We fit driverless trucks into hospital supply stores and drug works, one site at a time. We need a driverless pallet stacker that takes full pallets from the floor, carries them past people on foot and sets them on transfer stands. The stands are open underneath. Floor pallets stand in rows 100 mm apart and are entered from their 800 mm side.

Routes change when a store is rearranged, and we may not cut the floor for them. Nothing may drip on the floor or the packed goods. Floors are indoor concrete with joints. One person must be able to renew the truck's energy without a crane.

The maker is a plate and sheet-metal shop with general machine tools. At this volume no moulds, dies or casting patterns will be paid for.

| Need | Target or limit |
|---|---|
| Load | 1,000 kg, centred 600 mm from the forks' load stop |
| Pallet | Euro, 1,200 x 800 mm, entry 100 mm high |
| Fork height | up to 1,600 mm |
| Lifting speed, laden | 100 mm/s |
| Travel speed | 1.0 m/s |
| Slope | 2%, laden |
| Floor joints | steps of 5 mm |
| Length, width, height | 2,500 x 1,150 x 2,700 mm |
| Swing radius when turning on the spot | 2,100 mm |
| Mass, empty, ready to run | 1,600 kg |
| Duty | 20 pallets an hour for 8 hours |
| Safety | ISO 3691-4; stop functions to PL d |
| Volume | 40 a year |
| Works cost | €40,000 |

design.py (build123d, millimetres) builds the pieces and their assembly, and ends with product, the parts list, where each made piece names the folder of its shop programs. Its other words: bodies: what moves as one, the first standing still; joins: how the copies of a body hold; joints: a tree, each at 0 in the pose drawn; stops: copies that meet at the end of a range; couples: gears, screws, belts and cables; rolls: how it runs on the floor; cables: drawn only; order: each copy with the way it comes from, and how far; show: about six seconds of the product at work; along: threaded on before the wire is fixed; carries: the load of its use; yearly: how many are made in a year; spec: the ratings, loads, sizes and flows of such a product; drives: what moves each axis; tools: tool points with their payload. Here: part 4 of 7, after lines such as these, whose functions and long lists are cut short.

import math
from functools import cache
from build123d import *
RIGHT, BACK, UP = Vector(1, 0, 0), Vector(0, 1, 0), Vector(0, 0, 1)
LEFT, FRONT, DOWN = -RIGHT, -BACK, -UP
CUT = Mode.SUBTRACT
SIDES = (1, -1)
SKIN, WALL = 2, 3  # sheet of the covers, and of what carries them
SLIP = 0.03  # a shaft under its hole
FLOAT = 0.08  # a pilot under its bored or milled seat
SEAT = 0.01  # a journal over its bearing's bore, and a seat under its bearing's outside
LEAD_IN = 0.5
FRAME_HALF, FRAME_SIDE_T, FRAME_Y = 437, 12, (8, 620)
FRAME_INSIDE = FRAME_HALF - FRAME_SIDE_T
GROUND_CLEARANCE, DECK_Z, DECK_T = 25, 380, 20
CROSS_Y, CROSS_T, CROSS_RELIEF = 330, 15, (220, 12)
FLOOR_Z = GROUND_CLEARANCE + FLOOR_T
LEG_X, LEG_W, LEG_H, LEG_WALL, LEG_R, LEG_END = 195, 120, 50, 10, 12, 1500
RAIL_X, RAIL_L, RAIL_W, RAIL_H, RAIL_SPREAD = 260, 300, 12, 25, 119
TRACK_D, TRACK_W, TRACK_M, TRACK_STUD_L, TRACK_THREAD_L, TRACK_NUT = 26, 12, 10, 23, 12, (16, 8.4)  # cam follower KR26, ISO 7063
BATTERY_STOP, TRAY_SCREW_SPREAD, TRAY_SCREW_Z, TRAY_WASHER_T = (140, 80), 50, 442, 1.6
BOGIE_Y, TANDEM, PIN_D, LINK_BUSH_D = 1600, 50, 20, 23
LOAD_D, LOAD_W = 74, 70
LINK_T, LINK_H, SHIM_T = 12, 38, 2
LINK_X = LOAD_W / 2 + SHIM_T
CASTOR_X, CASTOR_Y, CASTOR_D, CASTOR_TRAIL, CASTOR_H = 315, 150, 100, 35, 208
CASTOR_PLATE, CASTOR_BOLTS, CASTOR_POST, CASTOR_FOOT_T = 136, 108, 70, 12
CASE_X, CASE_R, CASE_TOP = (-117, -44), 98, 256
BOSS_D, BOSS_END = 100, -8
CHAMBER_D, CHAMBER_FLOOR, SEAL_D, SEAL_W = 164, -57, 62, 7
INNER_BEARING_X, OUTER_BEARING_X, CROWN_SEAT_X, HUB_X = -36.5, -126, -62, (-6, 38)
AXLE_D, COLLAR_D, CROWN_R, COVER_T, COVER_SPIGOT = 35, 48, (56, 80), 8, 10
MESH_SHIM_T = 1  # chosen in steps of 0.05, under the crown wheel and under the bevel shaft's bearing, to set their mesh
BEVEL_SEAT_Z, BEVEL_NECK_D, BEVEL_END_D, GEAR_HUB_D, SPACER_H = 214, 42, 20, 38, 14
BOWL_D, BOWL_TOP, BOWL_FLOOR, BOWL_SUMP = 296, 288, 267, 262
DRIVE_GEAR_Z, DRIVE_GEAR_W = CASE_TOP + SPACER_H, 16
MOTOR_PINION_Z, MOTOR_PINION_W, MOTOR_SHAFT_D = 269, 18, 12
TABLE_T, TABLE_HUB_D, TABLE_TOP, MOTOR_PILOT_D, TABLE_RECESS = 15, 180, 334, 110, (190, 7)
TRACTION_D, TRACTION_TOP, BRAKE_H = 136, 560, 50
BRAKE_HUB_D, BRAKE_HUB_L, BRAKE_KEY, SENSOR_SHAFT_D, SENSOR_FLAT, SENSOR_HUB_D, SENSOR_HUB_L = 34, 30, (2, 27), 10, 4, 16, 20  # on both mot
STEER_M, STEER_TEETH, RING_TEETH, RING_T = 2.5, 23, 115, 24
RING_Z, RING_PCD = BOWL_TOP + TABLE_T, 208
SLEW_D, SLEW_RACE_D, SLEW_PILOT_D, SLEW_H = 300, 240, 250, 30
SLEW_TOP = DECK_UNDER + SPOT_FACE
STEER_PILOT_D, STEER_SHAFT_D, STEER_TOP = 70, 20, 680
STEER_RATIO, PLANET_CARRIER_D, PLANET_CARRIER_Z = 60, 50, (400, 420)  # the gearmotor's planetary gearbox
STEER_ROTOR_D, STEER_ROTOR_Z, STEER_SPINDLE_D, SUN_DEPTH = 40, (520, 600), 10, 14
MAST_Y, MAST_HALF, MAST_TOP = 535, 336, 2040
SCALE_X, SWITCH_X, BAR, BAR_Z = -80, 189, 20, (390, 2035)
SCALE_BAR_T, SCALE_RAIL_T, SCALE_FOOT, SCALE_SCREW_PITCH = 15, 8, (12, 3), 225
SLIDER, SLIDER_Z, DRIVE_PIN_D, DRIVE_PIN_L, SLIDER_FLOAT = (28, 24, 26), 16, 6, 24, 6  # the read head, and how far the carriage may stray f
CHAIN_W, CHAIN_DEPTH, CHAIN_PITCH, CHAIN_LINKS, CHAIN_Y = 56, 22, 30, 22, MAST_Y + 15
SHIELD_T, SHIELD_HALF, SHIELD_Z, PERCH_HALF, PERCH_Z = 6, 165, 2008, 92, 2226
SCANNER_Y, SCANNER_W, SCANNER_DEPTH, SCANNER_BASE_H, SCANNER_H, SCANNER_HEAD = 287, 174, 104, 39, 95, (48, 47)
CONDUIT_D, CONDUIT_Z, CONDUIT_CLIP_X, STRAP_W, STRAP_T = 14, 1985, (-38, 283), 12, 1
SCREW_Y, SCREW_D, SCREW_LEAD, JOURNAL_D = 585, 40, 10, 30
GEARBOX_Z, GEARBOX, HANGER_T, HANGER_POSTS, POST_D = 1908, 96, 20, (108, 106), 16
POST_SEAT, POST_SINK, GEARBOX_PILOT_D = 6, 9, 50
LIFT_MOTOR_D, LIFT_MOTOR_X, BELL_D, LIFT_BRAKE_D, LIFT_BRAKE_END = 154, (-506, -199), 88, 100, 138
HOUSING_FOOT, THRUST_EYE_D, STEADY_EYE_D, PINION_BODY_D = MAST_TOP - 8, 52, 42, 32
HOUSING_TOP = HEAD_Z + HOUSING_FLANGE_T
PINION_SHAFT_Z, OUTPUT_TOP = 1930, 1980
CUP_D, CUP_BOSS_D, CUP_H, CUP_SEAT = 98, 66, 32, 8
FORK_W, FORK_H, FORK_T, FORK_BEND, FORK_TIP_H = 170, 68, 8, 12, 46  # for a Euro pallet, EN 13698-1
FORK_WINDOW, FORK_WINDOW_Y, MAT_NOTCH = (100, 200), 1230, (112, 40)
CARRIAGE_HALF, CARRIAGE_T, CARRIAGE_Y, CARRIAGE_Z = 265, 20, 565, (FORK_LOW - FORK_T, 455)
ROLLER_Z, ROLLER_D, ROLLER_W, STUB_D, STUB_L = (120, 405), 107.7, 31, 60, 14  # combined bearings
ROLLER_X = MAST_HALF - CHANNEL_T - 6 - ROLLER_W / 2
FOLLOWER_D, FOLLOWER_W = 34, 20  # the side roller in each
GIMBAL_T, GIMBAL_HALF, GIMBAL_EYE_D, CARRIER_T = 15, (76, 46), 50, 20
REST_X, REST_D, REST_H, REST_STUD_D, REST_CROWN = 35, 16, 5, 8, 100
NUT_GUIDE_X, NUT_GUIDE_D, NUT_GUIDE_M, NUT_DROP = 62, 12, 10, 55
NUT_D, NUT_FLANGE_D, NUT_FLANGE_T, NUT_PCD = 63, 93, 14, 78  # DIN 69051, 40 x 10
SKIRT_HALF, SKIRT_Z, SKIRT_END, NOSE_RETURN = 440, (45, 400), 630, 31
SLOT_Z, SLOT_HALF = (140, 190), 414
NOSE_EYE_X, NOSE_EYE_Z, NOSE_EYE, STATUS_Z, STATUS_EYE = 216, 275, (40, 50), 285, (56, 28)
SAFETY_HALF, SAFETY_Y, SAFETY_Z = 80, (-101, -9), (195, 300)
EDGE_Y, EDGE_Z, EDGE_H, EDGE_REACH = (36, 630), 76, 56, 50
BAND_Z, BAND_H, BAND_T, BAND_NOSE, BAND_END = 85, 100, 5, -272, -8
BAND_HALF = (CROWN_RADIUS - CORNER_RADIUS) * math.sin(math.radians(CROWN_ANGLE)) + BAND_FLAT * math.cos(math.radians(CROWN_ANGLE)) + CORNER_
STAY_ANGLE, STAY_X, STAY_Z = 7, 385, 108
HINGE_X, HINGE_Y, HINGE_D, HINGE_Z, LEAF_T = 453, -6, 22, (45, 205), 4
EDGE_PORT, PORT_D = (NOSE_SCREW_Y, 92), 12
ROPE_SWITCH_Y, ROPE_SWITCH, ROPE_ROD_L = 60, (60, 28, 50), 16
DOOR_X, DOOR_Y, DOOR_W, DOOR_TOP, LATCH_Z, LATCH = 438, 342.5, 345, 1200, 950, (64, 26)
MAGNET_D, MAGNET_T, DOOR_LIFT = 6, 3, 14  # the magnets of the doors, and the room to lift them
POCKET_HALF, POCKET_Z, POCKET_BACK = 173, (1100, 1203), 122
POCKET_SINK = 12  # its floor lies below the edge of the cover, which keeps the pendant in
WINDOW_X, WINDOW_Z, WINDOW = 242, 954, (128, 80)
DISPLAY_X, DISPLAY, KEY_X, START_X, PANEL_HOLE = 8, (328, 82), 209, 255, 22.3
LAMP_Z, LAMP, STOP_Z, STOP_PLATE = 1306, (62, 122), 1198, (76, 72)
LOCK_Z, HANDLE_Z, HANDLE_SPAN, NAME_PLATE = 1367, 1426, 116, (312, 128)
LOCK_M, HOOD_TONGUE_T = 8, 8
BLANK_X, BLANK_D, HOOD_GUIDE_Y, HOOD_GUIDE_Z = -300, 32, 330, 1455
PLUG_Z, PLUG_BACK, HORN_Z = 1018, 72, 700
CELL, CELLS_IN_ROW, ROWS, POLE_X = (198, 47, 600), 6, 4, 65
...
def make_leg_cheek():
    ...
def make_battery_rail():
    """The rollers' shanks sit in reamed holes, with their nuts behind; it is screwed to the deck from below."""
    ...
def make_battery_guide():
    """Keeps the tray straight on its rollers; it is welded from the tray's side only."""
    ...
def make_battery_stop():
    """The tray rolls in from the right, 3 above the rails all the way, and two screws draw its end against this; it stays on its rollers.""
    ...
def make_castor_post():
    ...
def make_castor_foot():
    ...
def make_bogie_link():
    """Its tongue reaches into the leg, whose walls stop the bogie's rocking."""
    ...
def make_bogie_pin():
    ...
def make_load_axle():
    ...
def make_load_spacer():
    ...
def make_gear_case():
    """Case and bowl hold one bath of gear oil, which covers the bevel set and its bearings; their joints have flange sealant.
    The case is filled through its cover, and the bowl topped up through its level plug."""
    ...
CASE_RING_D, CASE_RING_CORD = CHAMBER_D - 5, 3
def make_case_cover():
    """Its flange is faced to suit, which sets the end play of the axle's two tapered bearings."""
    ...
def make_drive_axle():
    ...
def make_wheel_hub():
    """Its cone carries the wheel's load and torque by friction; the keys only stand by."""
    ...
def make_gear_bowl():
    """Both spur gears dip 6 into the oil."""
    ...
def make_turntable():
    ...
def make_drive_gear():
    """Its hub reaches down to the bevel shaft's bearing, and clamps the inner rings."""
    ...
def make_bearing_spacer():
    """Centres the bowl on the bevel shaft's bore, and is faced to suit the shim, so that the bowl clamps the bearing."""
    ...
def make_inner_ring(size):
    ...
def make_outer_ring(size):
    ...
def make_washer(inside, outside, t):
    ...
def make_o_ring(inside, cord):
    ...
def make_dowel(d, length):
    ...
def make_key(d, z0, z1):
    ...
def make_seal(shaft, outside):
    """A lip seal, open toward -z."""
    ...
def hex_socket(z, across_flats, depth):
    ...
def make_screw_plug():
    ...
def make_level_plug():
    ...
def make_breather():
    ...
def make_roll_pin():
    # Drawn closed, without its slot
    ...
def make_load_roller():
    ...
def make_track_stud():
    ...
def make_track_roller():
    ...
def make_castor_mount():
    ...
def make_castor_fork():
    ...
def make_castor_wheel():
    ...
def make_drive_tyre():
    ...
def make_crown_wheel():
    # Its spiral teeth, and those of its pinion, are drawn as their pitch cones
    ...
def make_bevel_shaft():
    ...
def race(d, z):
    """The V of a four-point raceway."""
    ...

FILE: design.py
def make_slewing_inner():
    low = RING_Z + RING_T
    with BuildPart() as part:
        turned((TABLE_HUB_D, low, 1), (SLEW_RACE_D, low), *race(SLEW_RACE_D, SLEW_TOP - 17), (SLEW_RACE_D, low + SLEW_H), (TABLE_HUB_D, low + SLEW_H, 1))
        RING_BOLTS.clear()
        LUG_BOLT.clear()
    return part.part


def make_slewing_outer():
    inside, pilot, low = SLEW_RACE_D + 0.15, SLEW_PILOT_D - FLOAT, SLEW_TOP - SLEW_H
    with BuildPart() as part:
        turned((inside, low), *race(inside, SLEW_TOP - 17), (inside, SLEW_TOP + 5), (pilot, SLEW_TOP + 5, 1), (pilot, SLEW_TOP), (SLEW_D, SLEW_TOP, 1), (SLEW_D, low, 1))
        SLEW_BOLTS.tap(SLEW_H)
    return part.part


ROTOR_Z, ROTOR_D, SPINDLE_D = (TABLE_TOP + 40, TRACTION_TOP - 35), 80, 20
TERMINAL_BOX = ((-32, 32), (-98, -60), (470, 540))


def make_traction_stator():
    pilot, flange = MOTOR_PILOT_D - 2 * SLIP, TABLE_TOP + TRACTION_SCREWS.grip
    with BuildPart() as stator:
        turned((0, TABLE_TOP - 4), (pilot, TABLE_TOP - 4, LEAD_IN), (pilot, TABLE_TOP), (TABLE_HUB_D - 4, TABLE_TOP), (TABLE_HUB_D - 4, flange, 1), (TRACTION_D, flange),
               (TRACTION_D, TRACTION_TOP, 4), (0, TRACTION_TOP))
        block(*TERMINAL_BOX)
        rod(SPINDLE_D + 0.1, BOWL_TOP, TRACTION_TOP, mode=CUT)
        rod(ROTOR_D + 1, ROTOR_Z[0] - 0.1, ROTOR_Z[1] + 0.1, mode=CUT)
        TRACTION_SCREWS.clear()
        BRAKE_SCREWS.tap()
    return stator.part


def second_shaft_end(start, brake_hub, encoder_hub):
    """A keyseat for the brake's hub, and beyond it a stub with a flat for the encoder's."""
    seat, stub = brake_hub.position.Z, encoder_hub.position.Z
    step, end = stub - 3, stub + SENSOR_HUB_L - 1
    turned((0, start), (SPINDLE_D, start), (SPINDLE_D, seat - 1), (SPINDLE_D - SLIP, seat - 1), (SPINDLE_D - SLIP, step, LEAD_IN), (SENSOR_SHAFT_D - SLIP, step),
           (SENSOR_SHAFT_D - SLIP, end, LEAD_IN), (0, end))
    key(SPINDLE_D, *(seat + z for z in BRAKE_KEY), CUT)
    block((SENSOR_FLAT - SLIP, SENSOR_SHAFT_D), span(0, SENSOR_SHAFT_D), (stub - 1, end), CUT)


def captive_hub(d, length, place=Pos(), play=0):
    """The turning part of a brake or an encoder, or with play its room in the case."""
    mode = CUT if play else Mode.ADD
    rod(d + 2 * play, -play, length + play, [place], mode)
    rod(d + 8 + 2 * play, *span(length / 2, 6 + 2 * play), [place], mode)


def make_brake_hub():
    with BuildPart() as hub:
        captive_hub(BRAKE_HUB_D, BRAKE_HUB_L)
        keyed_bore(SPINDLE_D, 0, BRAKE_HUB_L)
    return hub.part


def make_encoder_hub():
    with BuildPart() as hub:
        captive_hub(SENSOR_HUB_D, SENSOR_HUB_L)
        with BuildSketch():
            Circle(SENSOR_SHAFT_D / 2)
            split(bisect_by=Plane.YZ.offset(SENSOR_FLAT), keep=Keep.BOTTOM)
        extrude(amount=SENSOR_HUB_L, mode=CUT)
    return hub.part


def make_traction_rotor():
    shoulder = MOTOR_PINION_Z + MOTOR_PINION_W
    with BuildPart() as rotor:
        rod(MOTOR_SHAFT_D - SLIP, MOTOR_PINION_Z + 0.5, shoulder)
        second_shaft_end(shoulder, TRACTION_BRAKE_HUB, TRACTION_ENCODER_HUB)
        rod(ROTOR_D, *ROTOR_Z)
        key(MOTOR_SHAFT_D, MOTOR_PINION_Z + 2, shoulder - 2)
        MOTOR_PINION_SCREW.tap()
    return rotor.part


def make_traction_brake():
    with BuildPart() as brake:
        sleeve(BRAKE_HUB_D + 2, 124, TRACTION_TOP, TRACTION_TOP + BRAKE_H, 1)
        captive_hub(BRAKE_HUB_D, BRAKE_HUB_L, TRACTION_BRAKE_HUB, 0.1)
        BRAKE_SCREWS.clear()
        TACHO_SCREWS.tap()
    return brake.part


TACHO_TOP = TRACTION_TOP + BRAKE_H + 36


def make_traction_encoder():
    low = TRACTION_TOP + BRAKE_H
    with BuildPart() as encoder:
        turned((SENSOR_HUB_D + 2, low), (82, low), (82, low + 3), (58, low + 3), (58, TACHO_TOP, 2), (0, TACHO_TOP), (0, low + 22), (SENSOR_HUB_D + 2, low + 22))
        captive_hub(SENSOR_HUB_D, SENSOR_HUB_L, TRACTION_ENCODER_HUB, 0.1)
        TACHO_SCREWS.clear()
    return encoder.part


def make_steering_motor():
    """From the flange up: the planetary gearbox, the motor and its encoder."""
    pilot, flange = STEER_PILOT_D - FLOAT, DECK_Z + STEER_SCREWS.grip
    room, low, high = PLANET_CARRIER_D + 0.2, PLANET_CARRIER_Z[0] - 0.1, PLANET_CARRIER_Z[1] + 0.1
    with BuildPart() as motor:
        turned((25.1, DECK_Z - 12), (pilot, DECK_Z - 12, 1), (pilot, DECK_Z), (106, DECK_Z), (106, flange, 1), (72, flange), (72, 480), (76, 480), (76, STEER_TOP - 40, 2),
               (58, STEER_TOP - 40), (58, STEER_TOP, 2), (0, STEER_TOP), (0, high), (room, high), (room, low), (25.1, low))
        rod(STEER_SPINDLE_D + 0.1, high, STEER_TOP - 20, mode=CUT)
        rod(STEER_ROTOR_D + 1, STEER_ROTOR_Z[0] - 0.1, STEER_ROTOR_Z[1] + 0.1, mode=CUT)
        STEER_SCREWS.clear()
    return motor.part


def make_steering_rotor():
    with BuildPart() as rotor:
        rod(STEER_SPINDLE_D, PLANET_CARRIER_Z[1] - SUN_DEPTH, STEER_TOP - 21)
        rod(STEER_ROTOR_D, *STEER_ROTOR_Z)
    return rotor.part


def make_steering_output():
    shoulder, (low, high) = STEER_PINION_Z + RING_T, PLANET_CARRIER_Z
    with BuildPart() as output:
        turned((0, STEER_PINION_Z + 0.5), (STEER_SHAFT_D - SLIP, STEER_PINION_Z + 0.5, LEAD_IN), (STEER_SHAFT_D - SLIP, shoulder), (25, shoulder), (25, low),
               (PLANET_CARRIER_D, low), (PLANET_CARRIER_D, high), (0, high))
        bore([Pos(0, 0, high)], STEER_SPINDLE_D + 0.5, SUN_DEPTH + 1)
        key(STEER_SHAFT_D, STEER_PINION_Z + 2, shoulder - 2)
        STEER_PINION_SCREW.tap()
    return output.part


# ---------------------------------------------------------------- bought: lift

FOOT_BEARING_Z, LOCKNUT_H = FLOOR_Z + CUP_SEAT + 2, 12


def make_ball_screw():
    """Rolled and hardened, with its ends machined, and a ground land for the seal at its top."""
    # Drawn without its ball groove
    small, _, wide = BEARINGS["6205"]
    neck, top = FOOT_BEARING_Z + wide, LIFT_GEAR_TOP + LOCKNUT_H + 3
    with BuildPart() as screw:
        turned((0, FOOT_BEARING_Z), (small + SEAT, FOOT_BEARING_Z, 1), (small + SEAT, neck), (32, neck), (32, neck + 10), (SCREW_D, neck + 10, 2), (SCREW_D, MAST_TOP, LEAD_IN),
               (JOURNAL_D + SEAT, MAST_TOP), (JOURNAL_D + SEAT, HOUSING_TOP), (JOURNAL_D - SLIP, HOUSING_TOP + 1), (JOURNAL_D - SLIP, LIFT_GEAR_TOP - 1), (JOURNAL_D, LIFT_GEAR_TOP), (JOURNAL_D, top, 1), (0, top))
        key(JOURNAL_D, *PINION_KEY, CUT)
    return screw.part


NUT_L = 85


def make_ball_nut():
    with BuildPart() as nut:
        rod(NUT_FLANGE_D, -NUT_FLANGE_T, 0)
        block(span(0, NUT_FLANGE_D), span(0, 70), (-NUT_FLANGE_T, 0), Mode.INTERSECT)
        rod(NUT_D, -NUT_L, CARRIER_T)
        rod(SCREW_D + 0.1, -NUT_L, CARRIER_T, mode=CUT)
        sleeve(SCREW_D + 1, 56, -NUT_L - 40, -NUT_L, 1)  # the safety nut, which carries the load if the balls fail
        NUT_SCREWS.clear()
    return nut.part


def make_rest_pad():
    stud_r = (REST_STUD_D + 0.02) / 2  # n6, in a reamed hole
    with BuildPart() as rest:
        with BuildSketch(Plane.XZ):
            with Locations((0, REST_H - REST_CROWN)):
                Circle(REST_CROWN)
            add(outline((0, -8), (stud_r - 0.5, -8), (stud_r, -7.5), (stud_r, 0), (REST_D / 2, 0), (REST_D / 2, REST_H + 1), (0, REST_H + 1)), mode=Mode.INTERSECT)
        revolve(axis=Axis.Z)
    return rest.part


def make_guide_screw():
    """ISO 7379, from its shoulder."""
    with BuildPart() as screw:
        turned((0, -16), (NUT_GUIDE_M, -16, 0.6), (NUT_GUIDE_M, 0), (NUT_GUIDE_D, 0), (NUT_GUIDE_D, NUT_GUIDE_L), (18, NUT_GUIDE_L), (18, NUT_GUIDE_L + 9, 1), (0, NUT_GUIDE_L + 9))
        hex_socket(NUT_GUIDE_L + 9, 6, 5)
    return screw.part


def make_locknut():
    with BuildPart() as nut:
        sleeve(JOURNAL_D, 45, 0, LOCKNUT_H, LEAD_IN)
        for turn in range(0, 360, 90):
            pad(rounded(5, 5, 0.5), LOCKNUT_H, Rot(0, 0, turn) * Pos(23, 0, 0), CUT)
    return nut.part


LIFT_CORE_Z, LIFT_CORE_D, OUTPUT_D = (LIFT_MOTOR_X[0] + 85, LIFT_MOTOR_X[1] - 35), 90, 40
LIFT_GLANDS = [Rot(0, 0, 145) * at(LIFT_MOTOR_D / 2 - 3, 0, z, RIGHT) for z in (-375, -408)]
ENCODER_BOX, ENCODER_END = 62, LIFT_BRAKE_END + 78
ENCODER_GLANDS = [at(0, ENCODER_BOX / 2, LIFT_BRAKE_END + z, BACK) for z in (24, 56)]
BRAKE_GLAND = at(0, LIFT_BRAKE_D / 2 - 1, LIFT_BRAKE_END - 30, BACK)


def make_lift_motor():
    rear, front = LIFT_MOTOR_X
    with BuildPart() as motor:
        turned((0, rear), (LIFT_MOTOR_D + 6, rear, 8), (LIFT_MOTOR_D + 6, rear + 70), (LIFT_MOTOR_D - 4, rear + 70), (LIFT_MOTOR_D - 4, rear + 76), (LIFT_MOTOR_D, rear + 76),
               (LIFT_MOTOR_D, front - 21), (LIFT_MOTOR_D - 4, front - 21), (LIFT_MOTOR_D - 4, front - 18), (LIFT_MOTOR_D, front - 18), (LIFT_MOTOR_D, front, 3), (0, front))
        rod(24, 0, 14, LIFT_GLANDS)
        rod(SPINDLE_D + 0.1, LIFT_CORE_Z[0] - 25, front, mode=CUT)
        rod(LIFT_CORE_D + 1, LIFT_CORE_Z[0] - 0.1, LIFT_CORE_Z[1] + 0.1, mode=CUT)
        BELL_SCREWS.tap()
    return motor.part


def make_lift_rotor():
    with BuildPart() as rotor:
        second_shaft_end(LIFT_CORE_Z[0] - 24, LIFT_BRAKE_HUB, LIFT_ENCODER_HUB)
        rod(LIFT_CORE_D, *LIFT_CORE_Z)
    return rotor.part


def make_lift_gearbox():
    half, top = GEARBOX / 2, at(0, 0, 0, BACK)
    with BuildPart() as gearbox:
        Box(GEARBOX, GEARBOX, GEARBOX)
        chamfer(gearbox.edges(), 3)
        rod(BELL_D, LIFT_MOTOR_X[1], -half)
        rod(140, LIFT_MOTOR_X[1], LIFT_MOTOR_X[1] + BELL_SCREWS.grip)
        rod(60, half, OUTPUT_TOP - GEARBOX_Z - 8, [top])
        rod(GEARBOX_PILOT_D - FLOAT, -half - 4, -half, [top])
        pad(rounded(70, 70, 8), 6, at(-half, 0, 0, LEFT))
        rod(9, 6, 9, [at(-half, 0, 0, LEFT) * p for p in corners(52, 52, 0)])
        rod(SPINDLE_D + 0.1, LIFT_MOTOR_X[1], half, mode=CUT)
        rod(OUTPUT_D + 0.1, 0, OUTPUT_TOP - GEARBOX_Z, [top], CUT)
        rod(70.2, SPINDLE_D / 2 + 0.9, SPINDLE_D / 2 + 13.1, [top], CUT)
        BELL_SCREWS.clear()
        LIFT_BRAKE_SCREWS.tap()
        GEARBOX_SCREWS.on(GEARBOX_SEAT).seen_from(LIFT_AXIS).tap()
    return gearbox.part


def make_gearbox_output():
    low = GEARBOX_Z + SPINDLE_D / 2 + 1
    with BuildPart() as output:
        rod(OUTPUT_D, low, OUTPUT_TOP)
        rod(70, low, low + 12)
        keyed_bore(20, PINION_SHAFT_Z - 2, OUTPUT_TOP)
    return output.part


def make_lift_brake():
    half = GEARBOX / 2
    with BuildPart() as brake:
        turned((BRAKE_HUB_D + 2, half), (70, half), (70, half + 18), (LIFT_BRAKE_D, half + 18, 3), (LIFT_BRAKE_D, LIFT_BRAKE_END, 2), (BRAKE_HUB_D + 2, LIFT_BRAKE_END))
        captive_hub(BRAKE_HUB_D, BRAKE_HUB_L, LIFT_BRAKE_HUB, 0.1)
        rod(14, 0, 10, [BRAKE_GLAND])
        LIFT_BRAKE_SCREWS.clear()
        LIFT_BRAKE_SCREWS.sink(11, 10)
        LIFT_ENCODER_SCREWS.tap()
    return brake.part


def make_lift_encoder():
    with BuildPart() as encoder:
        rod(94, LIFT_BRAKE_END, LIFT_BRAKE_END + LIFT_ENCODER_SCREWS.grip)
        pad(rounded(ENCODER_BOX, ENCODER_BOX, 6), ENCODER_END - LIFT_BRAKE_END, Plane.XY.offset(LIFT_BRAKE_END))
        rod(18, 0, 22, ENCODER_GLANDS)
        bore([at(-ENCODER_BOX / 2, 0, p.position.Z, LEFT) for p in ENCODER_GLANDS], 16, 5)
        rod(SENSOR_HUB_D + 2, LIFT_BRAKE_END, LIFT_BRAKE_END + 22, mode=CUT)
        captive_hub(SENSOR_HUB_D, SENSOR_HUB_L, LIFT_ENCODER_HUB, 0.1)
        LIFT_ENCODER_SCREWS.clear()
    return encoder.part


def make_cable_chain(links):
    """An end bracket, open in front for the cables, with the links that hang straight from it at every height of the forks."""
    # The links between the two ends stand in the list of cables, as the chain's two side bands
    ys, half = span(0, CHAIN_DEPTH), CHAIN_W / 2
    with BuildPart() as chain:
        block(span(0, CHAIN_W + 36), ys, (-CHAIN_SCREWS.grip, 0))
        for s in SIDES:
            block((s * (half - 9), s * (half - 5)), ys, (-CHAIN_PITCH * (links + 2), 0))
        for z in (-CHAIN_PITCH * (k + 2.5) for k in range(links)):
            block((-half, half), ys, span(z + CHAIN_PITCH, 0.6 * CHAIN_PITCH))
        block(span(0, CHAIN_W - 18), span(0, CHAIN_DEPTH - 5), (-CHAIN_PITCH * (links + 2), -CHAIN_SCREWS.grip), CUT)
        block(span(0, CHAIN_W - 18), (ys[0], 0), (-2 * CHAIN_PITCH, -CHAIN_SCREWS.grip), CUT)
        CHAIN_SCREWS.clear()
    return chain.part


RACE_D = 71


def make_stub_axle():
    """The core of a combined bearing, which at this size is welded in whole and greased afterwards; the screw in its inner end sets the side roller to the channel's web."""
    shoulder, side = CARRIAGE_HALF - ROLLER_X, ROLLER_W / 2 + 0.1
    with BuildPart() as stub:
        turned((0, shoulder - STUB_L), (STUB_D, shoulder - STUB_L, 1), (STUB_D, shoulder), (80, shoulder), (80, -side), (RACE_D, -side), (RACE_D, side), (80, side), (80, side + 2, LEAD_IN), (0, side + 2))
        block(span(0, FOLLOWER_W + 0.2), span(0, FOLLOWER_D + 1), span(FOLLOWER_SEAT.position.Z, FOLLOWER_D + 1), CUT)
        rod(12, -FOLLOWER_W, FOLLOWER_W, [FOLLOWER_SEAT])
        hex_socket(shoulder - STUB_L, 6, -6)
    return stub.part


def make_mast_roller():
    with BuildPart() as roller:
        sleeve(RACE_D + 0.1, ROLLER_D, -ROLLER_W / 2, ROLLER_W / 2, 2)
    return roller.part


def make_follower_roller():
    with BuildPart() as roller:
        sleeve(12.1, FOLLOWER_D, -FOLLOWER_W / 2, FOLLOWER_W / 2, 0.6)
    return roller.part


# ---------------------------------------------------------------- bought: sensors, lamps and controls


def sensor_box(xs, ys, screws):
    with BuildPart() as part:
        block(xs, ys, (0, screws.grip))
        chamfer(part.edges().filter_by(Axis.Z), 1.5)
        screws.clear()
    return part.part


def make_end_switch():
    """Beside the bar, on a flange that is screwed to the bar's back; its face is 3 from the nut plate."""
    with BuildPart() as switch:
        block((-BAR / 2, BAR / 2 - 2), span(0, 34), (0, END_SWITCH_SCREWS.grip))
        block((-BAR / 2 - 18, -BAR / 2), span(0, 34), (2 - BAR, CARRIAGE_Y - MAST_Y - BAR - 3))
        END_SWITCH_SCREWS.clear()
    return switch.part


def make_read_head():
    """Slides on the scale's rail, which sets its gap; the carriage moves it by its pin."""
    wide, deep, high = SLIDER
    with BuildPart() as head:
        block(span(0, wide), (1, deep), span(0, high))
        block(span(0, BAR + 0.2), (SCALE_FOOT[1] - 0.1, SCALE_RAIL_T + 0.1), span(0, high), CUT)
        block(span(0, SCALE_FOOT[0] + 2), (0, SCALE_RAIL_T), span(0, high), CUT)
        rod(DRIVE_PIN_D, 0, DRIVE_PIN_L, [at(0, deep, 0, BACK)])
    return head.part


def make_scale_rail():
    # Its coded tape, which is laid in over the screws, is not drawn
    with BuildPart() as rail:
        block(span(0, SCALE_FOOT[0]), (0, SCALE_FOOT[1]), BAR_Z)
        block(span(0, BAR), (SCALE_FOOT[1], SCALE_RAIL_T), BAR_Z)
        SCALE_SCREWS.clear()
        SCALE_SCREWS.sink(8, SCALE_RAIL_T)
    return rail.part


def make_load_mat():
    """Stands 2 proud of the fork, so that a pallet presses it."""
    with BuildPart() as mat:
        pad(rounded(FORK_WINDOW[0] - 10, FORK_WINDOW[1] - 10, 5), FORK_T - WALL + 2)
    return mat.part


def make_tip_sensor():
    with BuildPart() as sensor:
        turned((0, -45), (12, -45, 1), (12, 0), (16, 0), (16, 2, 0.6), (0, 2))
    return sensor.part


def make_scanner_base():
    with BuildPart() as base:
        pad(rounded(SCANNER_W - 4, SCANNER_DEPTH - 4, 6), SCANNER_BASE_H - 5, Plane.XY.offset(5))
        rod(18, 0, -5, SCANNER_SCREWS.mouths())
        SCANNER_SCREWS.tap()
    return base.part


SCANNER_TOP = SCANNER_BASE_H + SCANNER_H


def make_scanner_body():
    with BuildPart() as body:
        pad(rounded(SCANNER_W, SCANNER_DEPTH, 6), SCANNER_H, Plane.XY.offset(SCANNER_BASE_H))
        fillet(body.edges().group_by(Axis.Z)[-1], 3)
        rod(20.1, SCANNER_TOP - 40, SCANNER_TOP, mode=CUT)
        rod(36.2, SCANNER_TOP - 40.1, SCANNER_TOP - 29.9, mode=CUT)
    return body.part


def make_scanner_head():
    (d, high), low = SCANNER_HEAD, SCANNER_TOP + 0.2
    with BuildPart() as head:
        turned((0, SCANNER_TOP - 40), (36, SCANNER_TOP - 40), (36, SCANNER_TOP - 30), (20, SCANNER_TOP - 30), (20, low), (d, low), (d, low + high, 2), (0, low + high))
        window([at(0, -d / 2, low + high / 2, FRONT)], 22, 28, 8)
    return head.part


AERIAL_BASE_H = 118


def make_aerial():
    with BuildPart() as aerial:
        pad(rounded(50, 44, 4), AERIAL_BASE_H)
        chamfer(aerial.edges().group_by(Axis.Z)[-1], 2)
        turned((0, -15), (10, -15, 0.6), (10, 0), (12, 0), (12, AERIAL_BASE_H), (6, AERIAL_BASE_H + 30), (5, 400, 1), (0, 400))
    return aerial.part


def make_mast_lamp():
    with BuildPart() as base:
        pad(rounded(90, 68, 6), MAST_LAMP_SCREWS.grip)
        pad(rounded(66, 68, 6), 12)
        MAST_LAMP_SCREWS.clear()
    return base.part


def make_mast_lens():
    with BuildPart() as lens:
        pad(rounded(62, 66, 8), 48, Plane.XY.offset(12))
        fillet(lens.edges().group_by(Axis.Z)[-1], 5)
        rod(6, 0, 1.5, both(20, 0, 60))  # the heads of its screws
    return lens.part


def make_corner_lamp():
    with BuildPart() as base:
        pad(rounded(*LAMP, 8), LAMP_SCREWS.grip)
        rod(15, -12, 0)
        LAMP_SCREWS.clear()
    return base.part

def make_corner_lens():
    with BuildPart() as lens:
        pad(rounded(LAMP[0] - 4, LAMP[1] - 22, 8), 28, Plane.XY.offset(LAMP_SCREWS.grip))
        fillet(lens.edges().group_by(Axis.Z)[-1], 6)
        turned((0, 0), (18, 0), (12, 2), (0, 2), on=Pos(0, 0, LAMP_SCREWS.grip + 28))  # the bull's eye over the bulb
    return lens.part


BARREL_D, BARREL_L = 22, 42


def barrel(length=BARREL_L):
    rod(BARREL_D, -length, 0)


def make_stop_button():
    with BuildPart() as button:
        barrel()
        turned((0, 0), (58, 0), (58, 4, 1.5), (30, 4), (30, 16), (0, 16))
    return button.part


def make_stop_knob():
    with BuildPart() as knob:
        turned((0, 16), (22, 16), (22, 22), (40, 24), (40, 32), (30, 37), (0, 39))
    return knob.part


def make_switch_body():
    with BuildPart() as body:
        barrel()
        pad(rounded(32, 42, 3), 7)
    return body.part


def make_start_cap():
    with BuildPart() as cap:
        turned((0, 7), (22, 7), (22, 12, 1.5), (0, 12))
    return cap.part


def make_switch_key():
    with BuildPart() as blade:
        rod(18, 7, 10)
        pad(outline((-4, 10), (4, 10), (12, 22, 3), (12, 38, 6), (-12, 38, 6), (-12, 22, 3)), 3, Plane.YZ.offset(-1.5))
    return blade.part


def make_nut(d, across_flats, height=6):
    with BuildPart() as nut:
        with BuildSketch():
            RegularPolygon(across_flats / 2, 6, major_radius=False)
            Circle(d / 2, mode=CUT)
        extrude(amount=-height)
    return nut.part


READOUT_SEAT, READOUT = Pos(-65, 0, DISPLAY_SCREWS.grip), (174, 60)
TERMINAL_DEPTH = 42


def make_terminal():
    with BuildPart() as terminal:
        pad(rounded(*DISPLAY, 3), DISPLAY_SCREWS.grip)
        pad(rounded(DISPLAY[0] - 24, DISPLAY[1] - 14, 4), -TERMINAL_DEPTH)
        window([READOUT_SEAT], READOUT[0] + 0.4, READOUT[1] + 0.4, SKIN, 2)
        DISPLAY_SCREWS.clear()
    return terminal.part


def make_readout():
    with BuildPart() as readout:
        pad(rounded(*READOUT, 2), -SKIN)
    return readout.part


def make_keypad():
    with BuildPart() as keypad:
        with BuildSketch():
            RectangleRounded(52, 58, 2)
        extrude(amount=0.8)
        with BuildSketch():
            with GridLocations(16.5, 14, 3, 4):
                Rectangle(13, 11)
        extrude(amount=2)
    return keypad.part


def make_obstacle_sensor():
    with BuildPart() as sensor:
        pad(rounded(*WINDOW, 4), WINDOW_SCREWS.grip)
        pad(rounded(WINDOW[0] - 28, WINDOW[1] - 14, 4), -36)
        window([Pos(0, 0, WINDOW_SCREWS.grip)], WINDOW[0] - 23.4, WINDOW[1] - 9.4, SKIN)
        WINDOW_SCREWS.clear()
    return sensor.part


def make_nose_sensor():
    with BuildPart() as sensor:
        pad(rounded(NOSE_EYE[0] - 1, NOSE_EYE[1] - 1, 3), -44, Plane.XY.offset(-1))
        pad(rounded(72, NOSE_EYE[1] + 8, 4), -9, Plane.XY.offset(-WALL))
        NOSE_EYE_SCREWS.tap(9)
    return sensor.part


def make_safety_scanner():
    with BuildPart() as scanner:
        block(span(0, 2 * SAFETY_HALF), SAFETY_Y, SAFETY_Z)
        chamfer(scanner.edges().filter_by(Axis.X), 4)
        SAFETY_SCREWS.tap()
    return scanner.part


def make_safety_optics():
    with BuildPart() as optics:
        turned((0, SLOT_Z[0] - 6), (72, SLOT_Z[0] - 6, 3), (88, SAFETY_Z[0]), (0, SAFETY_Z[0]), on=Pos(0, sum(SAFETY_Y) / 2, 0))
    return optics.part


def make_safety_edge():
    half = [(3.2, 7), (3.2, 24.8), (8.8, 24.8), (8.8, 18.8), (11, 18.8), (11, EDGE_H / 2), (24, EDGE_H / 2 - 2), (EDGE_REACH, 12, 6)]
    seat, length = Plane.XZ.offset(-EDGE_Y[0]), EDGE_Y[0] - EDGE_Y[1]
    with BuildPart() as edge:
        pad(outline((7, 7), *half, *[(p[0], -p[1], *p[2:]) for p in half[::-1]], (7, -7)), length, seat)
        pad(outline((18, 18), (42, 7), (42, -7), (18, -18)), length + 20, seat.offset(-10), CUT)
    return edge.part


HINGE_SPLIT = BAND_Z + BAND_H / 2
HINGE_PIN = Pos(HINGE_X, HINGE_Y, 0)


def make_right_hinge_leaf():
    with BuildPart() as leaf:
        block((SKIRT_HALF, SKIRT_HALF + LEAF_T), (3, NOSE_RETURN + 3), (STAY_Z, HINGE_Z[1]))
        block((SKIRT_HALF + 1, HINGE_X), (HINGE_Y + 6, 6), (HINGE_SPLIT + 2, HINGE_Z[1]))
        rod(HINGE_D, HINGE_SPLIT + 0.1, HINGE_Z[1], [HINGE_PIN])
        rod(HINGE_D - 6, HINGE_Z[1], HINGE_Z[1] + 8, [HINGE_PIN])
        rod(8, HINGE_Z[0], HINGE_SPLIT + 1, [HINGE_PIN])
        rod(HINGE_D - 6, HINGE_Z[0] - 5, HINGE_Z[0] - 0.1, [HINGE_PIN])
        rod(8, HINGE_Z[0] - 1, HINGE_Z[0], [HINGE_PIN])
        HINGE_SCREWS.clear()
    return leaf.part


def make_right_hinge_flap():
    with BuildPart() as flap:
        block((HINGE_X, BAND_HALF - 12), (BAND_END, BAND_END + LEAF_T + 1), (HINGE_Z[0], HINGE_SPLIT))
        edge = HINGE_X + HINGE_D / 2 + 0.5
        pad(outline((edge, HINGE_SPLIT), (edge + 18, HINGE_SPLIT), (edge + 4, HINGE_Z[1]), (edge, HINGE_Z[1])), -LEAF_T - 1, Plane.XZ.offset(-BAND_END))
        rod(HINGE_D, HINGE_Z[0], HINGE_SPLIT, [HINGE_PIN])
        rod(8.1, HINGE_Z[0], HINGE_SPLIT, [HINGE_PIN], CUT)
        ARM_SCREWS.on(BAND_ENDS[0]).tap(LEAF_T + 1)
    return flap.part


def make_left_hinge_leaf():
    return mirror(make_right_hinge_leaf(), Plane.YZ)


def make_left_hinge_flap():
    return mirror(make_right_hinge_flap(), Plane.YZ)


def make_bumper_switch():
    """Its stay holds its sprung rod at mid-travel; 3 mm of slack or of pull opens both contacts."""
    with BuildPart() as switch:
        add(sensor_box(span(0, ROPE_SWITCH[0]), span(0, ROPE_SWITCH[1]), BUMPER_SWITCH_SCREWS))
        rod(6, 0, ROPE_ROD_L, [ROPE_ROD])
    return switch.part


def make_hood_lock():
    with BuildPart() as lock:
        turned((0, -SKIN - HOOD_TONGUE_T), (LOCK_M, -SKIN - HOOD_TONGUE_T, 0.6), (LOCK_M, 0), (26, 0), (26, 7, 2), (0, 7))
        window([Pos(0, 0, 7)], 3, 12, 4, 1)
    return lock.part


def make_hood_handle():
    half = HANDLE_SPAN / 2
    with BuildPart() as handle:
        pad(symmetric((half - 10, 18, 5), (half - 10, 0), (half + 12, 0), (half + 12, 30, 12)), 24, Plane.XZ.offset(-12))
        HANDLE_SCREWS.tap()
    return handle.part


PENDANT_X = (-40, POCKET_HALF - 5)


def make_pendant():
    left, right = PENDANT_X
    with BuildPart() as pendant:
        pad(outline((left, -POCKET_SINK), (right, -POCKET_SINK), (right, 48, 6), (right - 80, 46, 15), (right - 110, 22, 10), (left, 22, 6)), 54, Plane.XZ.offset(-27))
        rod(12, 44, 52, [Pos(x, 0, 0) for x in (right - 22, right - 52)])
    return pendant.part


def make_pendant_plug():
    with BuildPart() as plug:
        barrel(16)
        rod(30, 0, 30)
        pad(outline((-18, -13, 6), (52, -13, 6), (52, 13, 6), (-18, 13, 6)), 28, Plane.XY.offset(30))
    return plug.part


def make_door_latch():
    with BuildPart() as latch:
        pad(rounded(LATCH[0] + 8, LATCH[1] + 8, 5), SKIN)
        pad(rounded(LATCH[0] - 0.6, LATCH[1] - 0.6, 3), -LATCH_DEPTH)
        window([Pos(0, 0, SKIN)], LATCH[0] - 8, LATCH[1] - 6, SKIN + LATCH_DEPTH - LATCH_SCREW.grip)
        LATCH_SCREW.clear()
        bore(MAGNETS, MAGNET_D + 0.1, MAGNET_T)
    return latch.part


# ---------------------------------------------------------------- bought: supply and electrics

CELL_Y = [(k - (CELLS_IN_ROW - 1) / 2) * CELL[1] for k in range(CELLS_IN_ROW)]
POLE_H = 22
CELL_LINKS = [Pos((-1) ** k * POLE_X, (CELL_Y[k] + CELL_Y[k + 1]) / 2, CELL[2]) for k in range(CELLS_IN_ROW - 1)]
POLE_M, POLE_GRIP, LINK_ENDS = 10, 18, [Pos(0, s * CELL[1] / 2, 0) for s in SIDES]
END_POLES, POLE_FUSE_H = [Pos(-POLE_X, y, CELL[2] + POLE_H) for y in (CELL_Y[0], CELL_Y[-1])], 28
CELL_POLES = [*(link * end for link in CELL_LINKS for end in LINK_ENDS), *END_POLES]
POLE_FUSE = CELL_ROWS[-1] * END_POLES[0]
CONTACT_D, CONTACTS = 8.5, [at(26, s * 10, 18, RIGHT) for s in SIDES]


def make_cell_row():
    with BuildPart() as row:
        block(span(0, CELL[0]), span(0, CELLS_IN_ROW * CELL[1]), (0, CELL[2]))
        for link in CELL_LINKS:
            block(span(0, CELL[0]), span(link.position.Y, 2), (CELL[2] - 20, CELL[2]), CUT)
        rod(36, 0, 24, [Pos(0, y, CELL[2]) for y in CELL_Y])  # vent caps
        rod(26, -POLE_H, 0, END_POLES)
        bore(CELL_POLES, POLE_M, POLE_GRIP + 3)
    return row.part


def make_cell_link():
    with BuildPart() as link:
        with BuildSketch():
            SlotCenterToCenter(CELL[1], 34, rotation=90)
        extrude(amount=POLE_H)
        rod(POLE_M, -POLE_GRIP, 0, LINK_ENDS)  # its captive pole screws
    return link.part


def make_pole_fuse():
    """On the plus pole itself, so that no length of lead is unfused."""
    with BuildPart() as fuse:
        pad(rounded(34, 34, 4), POLE_FUSE_H)
        rod(POLE_M, -POLE_GRIP, 0)  # its captive pole screw
    return fuse.part


def make_battery_socket():
    with BuildPart() as socket:
        add(sensor_box((-26, 26), span(0, 90), PLUG_SCREWS))
        bore(CONTACTS, CONTACT_D, 38)
    return socket.part


def make_battery_plug():
    with BuildPart() as plug:
        block((26, PLUG_BACK), (-70, 72), (1, 36))
        block((46, PLUG_BACK), (58, 104), (1, 36))  # the leads' clamp
        pad(outline((70, -64), (118, -64, 16), (118, 46, 16), (70, 46)), 16, Plane.XY.offset(10))
        pad(outline((72, -50), (105, -50, 6), (105, 32, 6), (72, 32)), 16, Plane.XY.offset(10), CUT)
        rod(CONTACT_D + 0.02, -36, 0, CONTACTS)  # DIN 43589 main contacts, gripped by the socket's sleeves
    return plug.part


def make_horn():
    with BuildPart() as horn:
        pad(rounded(24, 118, 6), HORN_SCREWS.grip)
        turned((0, 0), (84, 0), (84, 26, 4), (40, 34), (0, 34))
        HORN_SCREWS.clear()
    return horn.part


def make_cased_unit(size, fins=0):
    """A unit on a base with two ears; its terminals are on top."""
    w, d, h = size
    with BuildPart() as unit:
        pad(rounded(w, d, 4), 4)
        pad(rounded(w, d - 32, 4), h)
        for k in range(fins):
            block(span((k - (fins - 1) / 2) * w / fins, 6), (d / 2 - 60, d / 2), (h - 25, h), CUT)
        rod(SOCKET_D, h, h + SOCKET_H, [Pos(*place) for place in SOCKETS[size].values()])
        bore(ears(size), CLEARANCE[UNIT_SCREWS.m], UNIT_SCREWS.grip)
    return unit.part


def make_box(size):
    """A housing that is screwed on through the plate that it stands on."""
    with BuildPart() as box:
        pad(rounded(*size[:2], 4), size[2])
        chamfer(box.edges().group_by(Axis.Z)[-1], 2)
        BOX_SCREWS.tap()
    return box.part


def make_clinch_nut(m):
    hole, body, height = CLINCH[m]
    with BuildPart() as nut:
        turned((m, -0.9), (hole, -0.9), (hole, 0), (body, 0), (body, height), (m, height))
    return nut.part


def make_grommet():
    with BuildPart() as grommet:
        turned((7, -WALL - FRAME_SIDE_T), (PORT_D, -WALL - FRAME_SIDE_T, 1), (PORT_D, 0), (PORT_D + 4, 0), (PORT_D + 4, 1.5, 0.5), (7, 1.5, 0.5))
    return grommet.part


def make_bush(d, plate):
    with BuildPart() as bush:
        turned((d - 3, -plate), (d, -plate, LEAD_IN), (d, 0), (d + 4, 0), (d + 4, 1.5, 0.5), (d - 3, 1.5, 0.5))
    return bush.part


def make_conduit_clip():
    with BuildPart() as clip:
        rod(2 * CONDUIT_RISE - 0.1, *span(0, STRAP_W), [at(0, 0, 0, RIGHT)])
        block(span(0, STRAP_W), (CONDUIT_RISE - STRAP_T, CONDUIT_RISE), (0, SHIELD_Z - 0.5 - CONDUIT_Z))
        rod(CONDUIT_D + 0.2, *span(0, STRAP_W), [at(0, 0, 0, RIGHT)], CUT)
        CONDUIT_CLIP_SCREW.clear()
    return clip.part


def make_blanking_plug():
    with BuildPart() as plug:
        turned((0, -8), (PANEL_HOLE, -8, 1), (PANEL_HOLE, 0), (BLANK_D, 0), (BLANK_D, 3, 2), (0, 3))
    return plug.part


def make_trim(length):
    with BuildPart() as trim:
        pad(rounded(length + 6, SLOT_W + 6, 13), 1.5)
        pad(rounded(length, SLOT_W, 10), -WALL - 1.5)
        window([Pos(0, 0, 1.5)], length - 3, SLOT_W - 3, WALL + 3, 8.5)
    return trim.part


def make_cable_clamp():
    with BuildPart() as clamp:
        Box(*CLIP)
        for x, d in DRIVE_LEADS.values():
            bore([Pos(x, 0, CLIP[2] / 2)], d, CLIP[2])
        CABLE_CLAMP_SCREWS.tap()
    return clamp.part


def make_insert():
    with BuildPart() as insert:
        rod(INSERT_D, -INSERT_L, 0)
        rod(TIP_SCREWS.m, -INSERT_L, 0, mode=CUT)
    return insert.part


def make_standoff():
    return make_washer(3, STANDOFF_D, STANDOFF_H)


# ---------------------------------------------------------------- assembly

# Every screw in the drive unit, the lift drive and the carriage goes in with medium threadlocker.
SCREW_SETS = {screws.name: screws for screws in (
    CASTOR_SCREWS.on(*CASTORS), COVER_SCREWS.on(DRIVE * AXLE), HUB_SCREW.on(DRIVE * AXLE), GEAR_SCREW.on(DRIVE * BEVEL),
    *(s.on(DRIVE) for s in (BOWL_BOLTS, TABLE_SCREWS, RING_BOLTS, LUG_BOLT, FITTED_SLEW_BOLTS, TRACTION_SCREWS, BRAKE_SCREWS, TACHO_SCREWS, MOTOR_PINION_SCREW)),
    *(s.on(STEER_AXIS) for s in (STEER_SCREWS, STEER_PINION_SCREW)),
    *(s.on(SCREW_SEAT) for s in (THRUST_SCREWS, CUP_SCREWS)),
    *(s.on(GEARBOX_SEAT) for s in (STEADY_SCREWS, POST_TOP_SCREWS, POST_FOOT_SCREWS, GEARBOX_SCREWS, LIFT_PINION_SCREW)),
    *(s.on(LIFT_AXIS) for s in (BELL_SCREWS, LIFT_BRAKE_SCREWS, LIFT_ENCODER_SCREWS)),
    MAST_BOLTS, GUSSET_BOLTS, HEAD_BOLTS, SHIELD_SCREWS, SCANNER_SCREWS.on(SCANNER), MAST_LAMP_SCREWS.on(*MAST_LAMPS), DUCT_SCREWS.on(*DUCTS), END_SWITCH_SCREWS.on(*END_SWITCHES),
    *(s.on(SCREW_AXIS) for s in (LIFT_CASE_SCREWS, LID_SCREWS)), CHAIN_SCREWS.on(CHAIN_SEAT, CARRIAGE * CHAIN_END),
    *(s.on(CARRIAGE) for s in (NUT_SCREWS.on(NUT), READ_HEAD_SCREWS.on(HEAD_DRIVER), TIP_SCREWS.on(*FORKS))),
    NOSE_EYE_SCREWS.on(*NOSE_EYES), SAFETY_SCREWS, NOSE_SCREWS, SKIRT_SCREWS, EDGE_SCREWS, HINGE_SCREWS, BUMPER_SWITCH_SCREWS.on(*BUMPER_SWITCHES),
    CLAMP_SCREWS.on(*BAND_ENDS), ARM_SCREWS.on(*BAND_ENDS), STAY_SCREWS, WINDOW_SCREWS.on(*WINDOWS), LAMP_SCREWS.on(*LAMPS), STOP_SCREWS.on(*STOPS),
    PANEL_SCREWS.on(PANEL_SEAT), DISPLAY_SCREWS.on(PANEL_SEAT * DISPLAY_SEAT), HANDLE_SCREWS.on(HANDLE_SEAT), POCKET_SCREWS, COVER_SIDE_SCREWS,
    COVER_FRONT_SCREWS.on(*BRACKETS), BRACKET_SCREWS.on(*BRACKETS), POST_DECK_SCREWS, POST_SHELF_SCREWS, WALL_SCREWS, SHELF_SCREWS, CONSOLE_SCREWS, HOOD_SCREWS,
    MAST_GUARD_SCREWS.on(*MAST_GUARDS), LATCH_SCREW.on(LATCH_SEAT).on(*DOORS), TRAY_SCREWS, PLUG_SCREWS.on(PLUG_SEAT), HORN_SCREWS.on(HORN_SEAT),
    UNIT_SCREWS, BOX_SCREWS.on(*MAST_PLUGS, JUNCTION_BOX, CARRIAGE * CARRIAGE_BOX, CARRIAGE * NUT_SWITCH_SEAT), BOARD_SCREWS.on(BOARD_SEAT),
    PINION_GUARD_SCREWS.on(DRIVE), CABLE_CLAMP_SCREWS.on(CABLE_CLAMP), DOOR_RAIL_SCREWS.on(*DOOR_RAILS),
    RAIL_SCREWS.on(*RAILS), SCALE_SCREWS.on(SCALE_RAIL), PARTITION_SCREWS, LEAD_GUIDE_SCREWS.on(LEAD_GUIDE),
    CONDUIT_CLIP_SCREW.on(*CONDUIT_CLIPS), HOOD_GUIDE_SCREW.on(*HOOD_GUIDES),
)}
CLINCHED = {  # the screws that go into sheet: its thickness, and the piece, or the right and the left piece
    "Pocket screw": (SKIN, "Pendant pocket-1"), "Hood screw": (SKIN, "Hood roof-1"), "Mast guard screw": (SKIN, "Mast guard-1", "Mast guard-2"), "Window screw": (SKIN, "Front cover-1"),
    "Panel screw": (SKIN, "Console-1"), "Lamp screw": (SKIN, "Console-1"), "Stop plate screw": (SKIN, "Console-1"), "Display screw": (SKIN, "Control panel-1"),
    "Cover front screw": (WALL, "Cover bracket-1", "Cover bracket-2"), "Cover side screw": (WALL, "Right post-1", "Left post-1"), "Post shelf screw": (WALL, "Right post-1", "Left post-1"),
    "Socket screw": (WALL, "Right post-1"), "Horn screw": (WALL, "Left post-1"), "Shelf screw": (WALL, "Rear wall-1"), "Console screw": (WALL, "Shelf-1"), "Unit screw": (WALL, "Shelf-1"),
    "Clamp screw": (WALL, "Bumper arm-1", "Bumper arm-2"), "Door rail screw": (WALL, "Shelf-1"), "Partition screw": (SKIN, "Partition-1"), "Lead guide screw": (SKIN, "Partition-1"),
    "Hood guide screw": (SKIN, "Hood guide-1", "Hood guide-2"),
}
CLINCH_NUTS = {m: [] for m in CLINCH}  # of each size: its screw, its piece and its place
for name, (sheet, *sheets) in CLINCHED.items():
    held = SCREW_SETS[name]
    CLINCH_NUTS[held.m] += [(name, sheets[-(p.position.X < 0)], p * Pos(0, 0, -sheet) * FLIP) for p in held.mouths()]


def placed(piece, places, frame=Pos()):
    return [frame * p * piece for p in places]


def along_z(*heights):
    return [Pos(0, 0, z) for z in heights]


def plate_pair(outer, t):
    """Places for a plate that is drawn from x = 0 to t, on the right and on the left."""
    return [Pos(outer - t, 0, 0), Pos(-outer, 0, 0)]


THRUST_BEARINGS = along_z(MAST_TOP, MAST_TOP + BEARINGS["7206"][2])
SEAL_SEAT = Pos(0, 0, HOUSING_FOOT + LEAD_IN + SEAL_W) * FLIP
CENTRED = Pos(0, 0, -DOWEL_L / 2)
SWITCH_SEATS = [PANEL_SEAT * KEY_SEAT, PANEL_SEAT * START_SEAT]
STOP_SEATS = [p * Pos(0, 0, SKIN) for p in STOPS]

if __name__ == "__main__":
    screws = {name: s.copies() for name, s in SCREW_SETS.items()}
    assembly = Compound(children=[
        Pos() * make_deck(),  # Deck-1
        *placed(make_frame_side(), plate_pair(FRAME_HALF, FRAME_SIDE_T)),  # Frame side

        Pos(0, MAST_Y, 0) * make_bulkhead(),  # Bulkhead-1
        Pos(0, CROSS_Y, 0) * make_cross_plate(),  # Cross plate-1
        Pos(0, MAST_Y, FLOOR_Z) * make_floor_plate(),  # Floor plate-1
        *placed(make_mast_seat(), both((FRAME_INSIDE + LEG_X + LEG_W / 2) / 2, MAST_Y, FLOOR_Z)),  # Mast seat
        *placed(make_leg(), LEGS),  # Leg
        *placed(make_leg_cheek(), CHEEKS),  # Leg cheek
        *placed(make_battery_rail(), RAILS),  # Battery rail
        *placed(make_battery_guide(), [Pos(0, y, DECK_Z) * turn for y in GUIDE_Y for turn in HANDED]),  # Battery guide
        BATTERY_STOP_SEAT * make_battery_stop(),  # Battery stop-1
        *placed(make_washer(8.4, 16, TRAY_WASHER_T), TRAY_WASHERS),  # Tray washer
        *placed(make_track_stud(), TRACK_ROLLERS),  # Track stud
        *placed(make_track_roller(), TRACK_ROLLERS),  # Track roller
        *placed(make_nut(TRACK_M, TRACK_NUT[0], -TRACK_NUT[1]), [p * Pos(0, 0, -RAIL_W) * FLIP for p in TRACK_ROLLERS]),  # Track nut
        *placed(make_castor_post(), both(CASTOR_X, CASTOR_Y, CASTOR_H + CASTOR_FOOT_T)),  # Castor post
        *placed(make_castor_foot(), both(CASTOR_X, CASTOR_Y, CASTOR_H)),  # Castor foot
        *placed(make_castor_mount(), CASTORS),  # Castor mount
        *placed(make_castor_fork(), CASTORS),  # Castor fork
        *placed(make_castor_wheel(), [c * CASTOR_AXLE for c in CASTORS]),  # Castor wheel
        *placed(make_bogie_link(), LINKS),  # Bogie link
        *placed(make_washer(PIN_D + SLIP, LINK_BUSH_D, LINK_T), LINKS),  # Link bush
        *placed(make_bogie_pin(), BOGIES),  # Bogie pin
        *placed(make_load_axle(), LOAD_AXES),  # Load axle
        *placed(make_roll_pin(), [*(link * p for link in LINKS for p in AXLE_PINS), *(cheek * CHEEK_PIN for cheek in CHEEKS)]),  # Roll pin
        *placed(make_load_spacer(), [a * Pos(0, 0, BEARINGS["6204"][2] - LOAD_W / 2) for a in LOAD_AXES]),  # Load spacer
        *placed(make_washer(PIN_D + 0.2, 28, SHIM_T), [a * p for a in LOAD_AXES for p in along_z(LOAD_W / 2, -LINK_X)]),  # Load shim
        *placed(make_load_roller(), LOAD_AXES),  # Load roller
        *placed(make_inner_ring("6204"), LOAD_BEARINGS),  # Load bearing inner
        *placed(make_outer_ring("6204"), LOAD_BEARINGS),  # Load bearing outer
        DRIVE * make_gear_case(),  # Gear case-1
        DRIVE * AXLE * make_case_cover(),  # Case cover-1
        *placed(make_screw_plug(), [*(DRIVE * AXLE * p for p in CASE_PLUGS), SCREW_AXIS * LID_PLUG]),  # Screw plug
        DRIVE * LEVEL_PLUG * make_level_plug(),  # Level plug-1
        DRIVE * BREATHER * make_breather(),  # Breather-1
        DRIVE * CASE_DOWEL * CENTRED * make_dowel(DOWEL_D, DOWEL_L),  # Case dowel-1
        DRIVE * AXLE * Pos(0, 0, CASE_X[0] + 5) * make_o_ring(CASE_RING_D, CASE_RING_CORD),  # Case O-ring-1
        DRIVE * AXLE * Pos(0, 0, BOSS_END - SEAL_W) * make_seal(BEARINGS["30208"][0], SEAL_D),  # Axle seal-1
        DRIVE * AXLE * make_drive_axle(),  # Drive axle-1
        DRIVE * AXLE * Pos(0, 0, INNER_BEARING_X) * make_inner_ring("30208"),  # Wheel bearing inner-1
        DRIVE * AXLE * Pos(0, 0, INNER_BEARING_X) * make_outer_ring("30208"),  # Wheel bearing outer-1
        DRIVE * AXLE * Pos(0, 0, OUTER_BEARING_X) * make_inner_ring("30206"),  # Cover bearing inner-1
        DRIVE * AXLE * Pos(0, 0, OUTER_BEARING_X) * make_outer_ring("30206"),  # Cover bearing outer-1
        *placed(make_key(AXLE_D, *CROWN_KEY), HANDED, DRIVE * AXLE),  # Crown key
        *placed(make_key(TAPER_D, *HUB_KEY), HANDED, DRIVE * AXLE),  # Hub key
        DRIVE * AXLE * Pos(0, 0, CROWN_SEAT_X) * make_washer(AXLE_D + 0.2, 45, MESH_SHIM_T),  # Crown shim-1
        DRIVE * AXLE * make_crown_wheel(),  # Crown wheel-1
        DRIVE * AXLE * make_wheel_hub(),  # Wheel hub-1
        DRIVE * AXLE * make_drive_tyre(),  # Drive tyre-1
        DRIVE * AXLE * Pos(0, 0, HUB_X[1]) * make_washer(17, 56, HUB_WASHER_T),  # Hub washer-1
        DRIVE * BEVEL * make_bevel_shaft(),  # Bevel shaft-1
        DRIVE * BEVEL * Pos(0, 0, BEVEL_SEAT_Z - MESH_SHIM_T) * make_washer(BEVEL_NECK_D, 51.8, MESH_SHIM_T),  # Bevel shim-1
        DRIVE * BEVEL * Pos(0, 0, BEVEL_SEAT_Z) * make_inner_ring("double row"),  # Bevel bearing inner-1
        DRIVE * BEVEL * Pos(0, 0, BEVEL_SEAT_Z) * make_outer_ring("double row"),  # Bevel bearing outer-1
        DRIVE * BEVEL * make_bearing_spacer(),  # Bearing spacer-1
        *placed(make_key(BEVEL_END_D, *BEVEL_KEY), HANDED, DRIVE * BEVEL),  # Bevel key
        DRIVE * BEVEL * Pos(0, 0, DRIVE_GEAR_Z) * make_drive_gear(),  # Drive gear-1
        DRIVE * BEVEL * Pos(0, 0, DRIVE_GEAR_Z + DRIVE_GEAR_W) * make_washer(6.6, 28, WASHER_T),  # Gear washer-1
        DRIVE * make_gear_bowl(),  # Gear bowl-1
        DRIVE * make_turntable(),  # Turntable-1
        *placed(make_dowel(DOWEL_D, DOWEL_L), [p * CENTRED for p in (TABLE_DOWELS[0], RING_DOWEL)], DRIVE),  # Turntable dowel
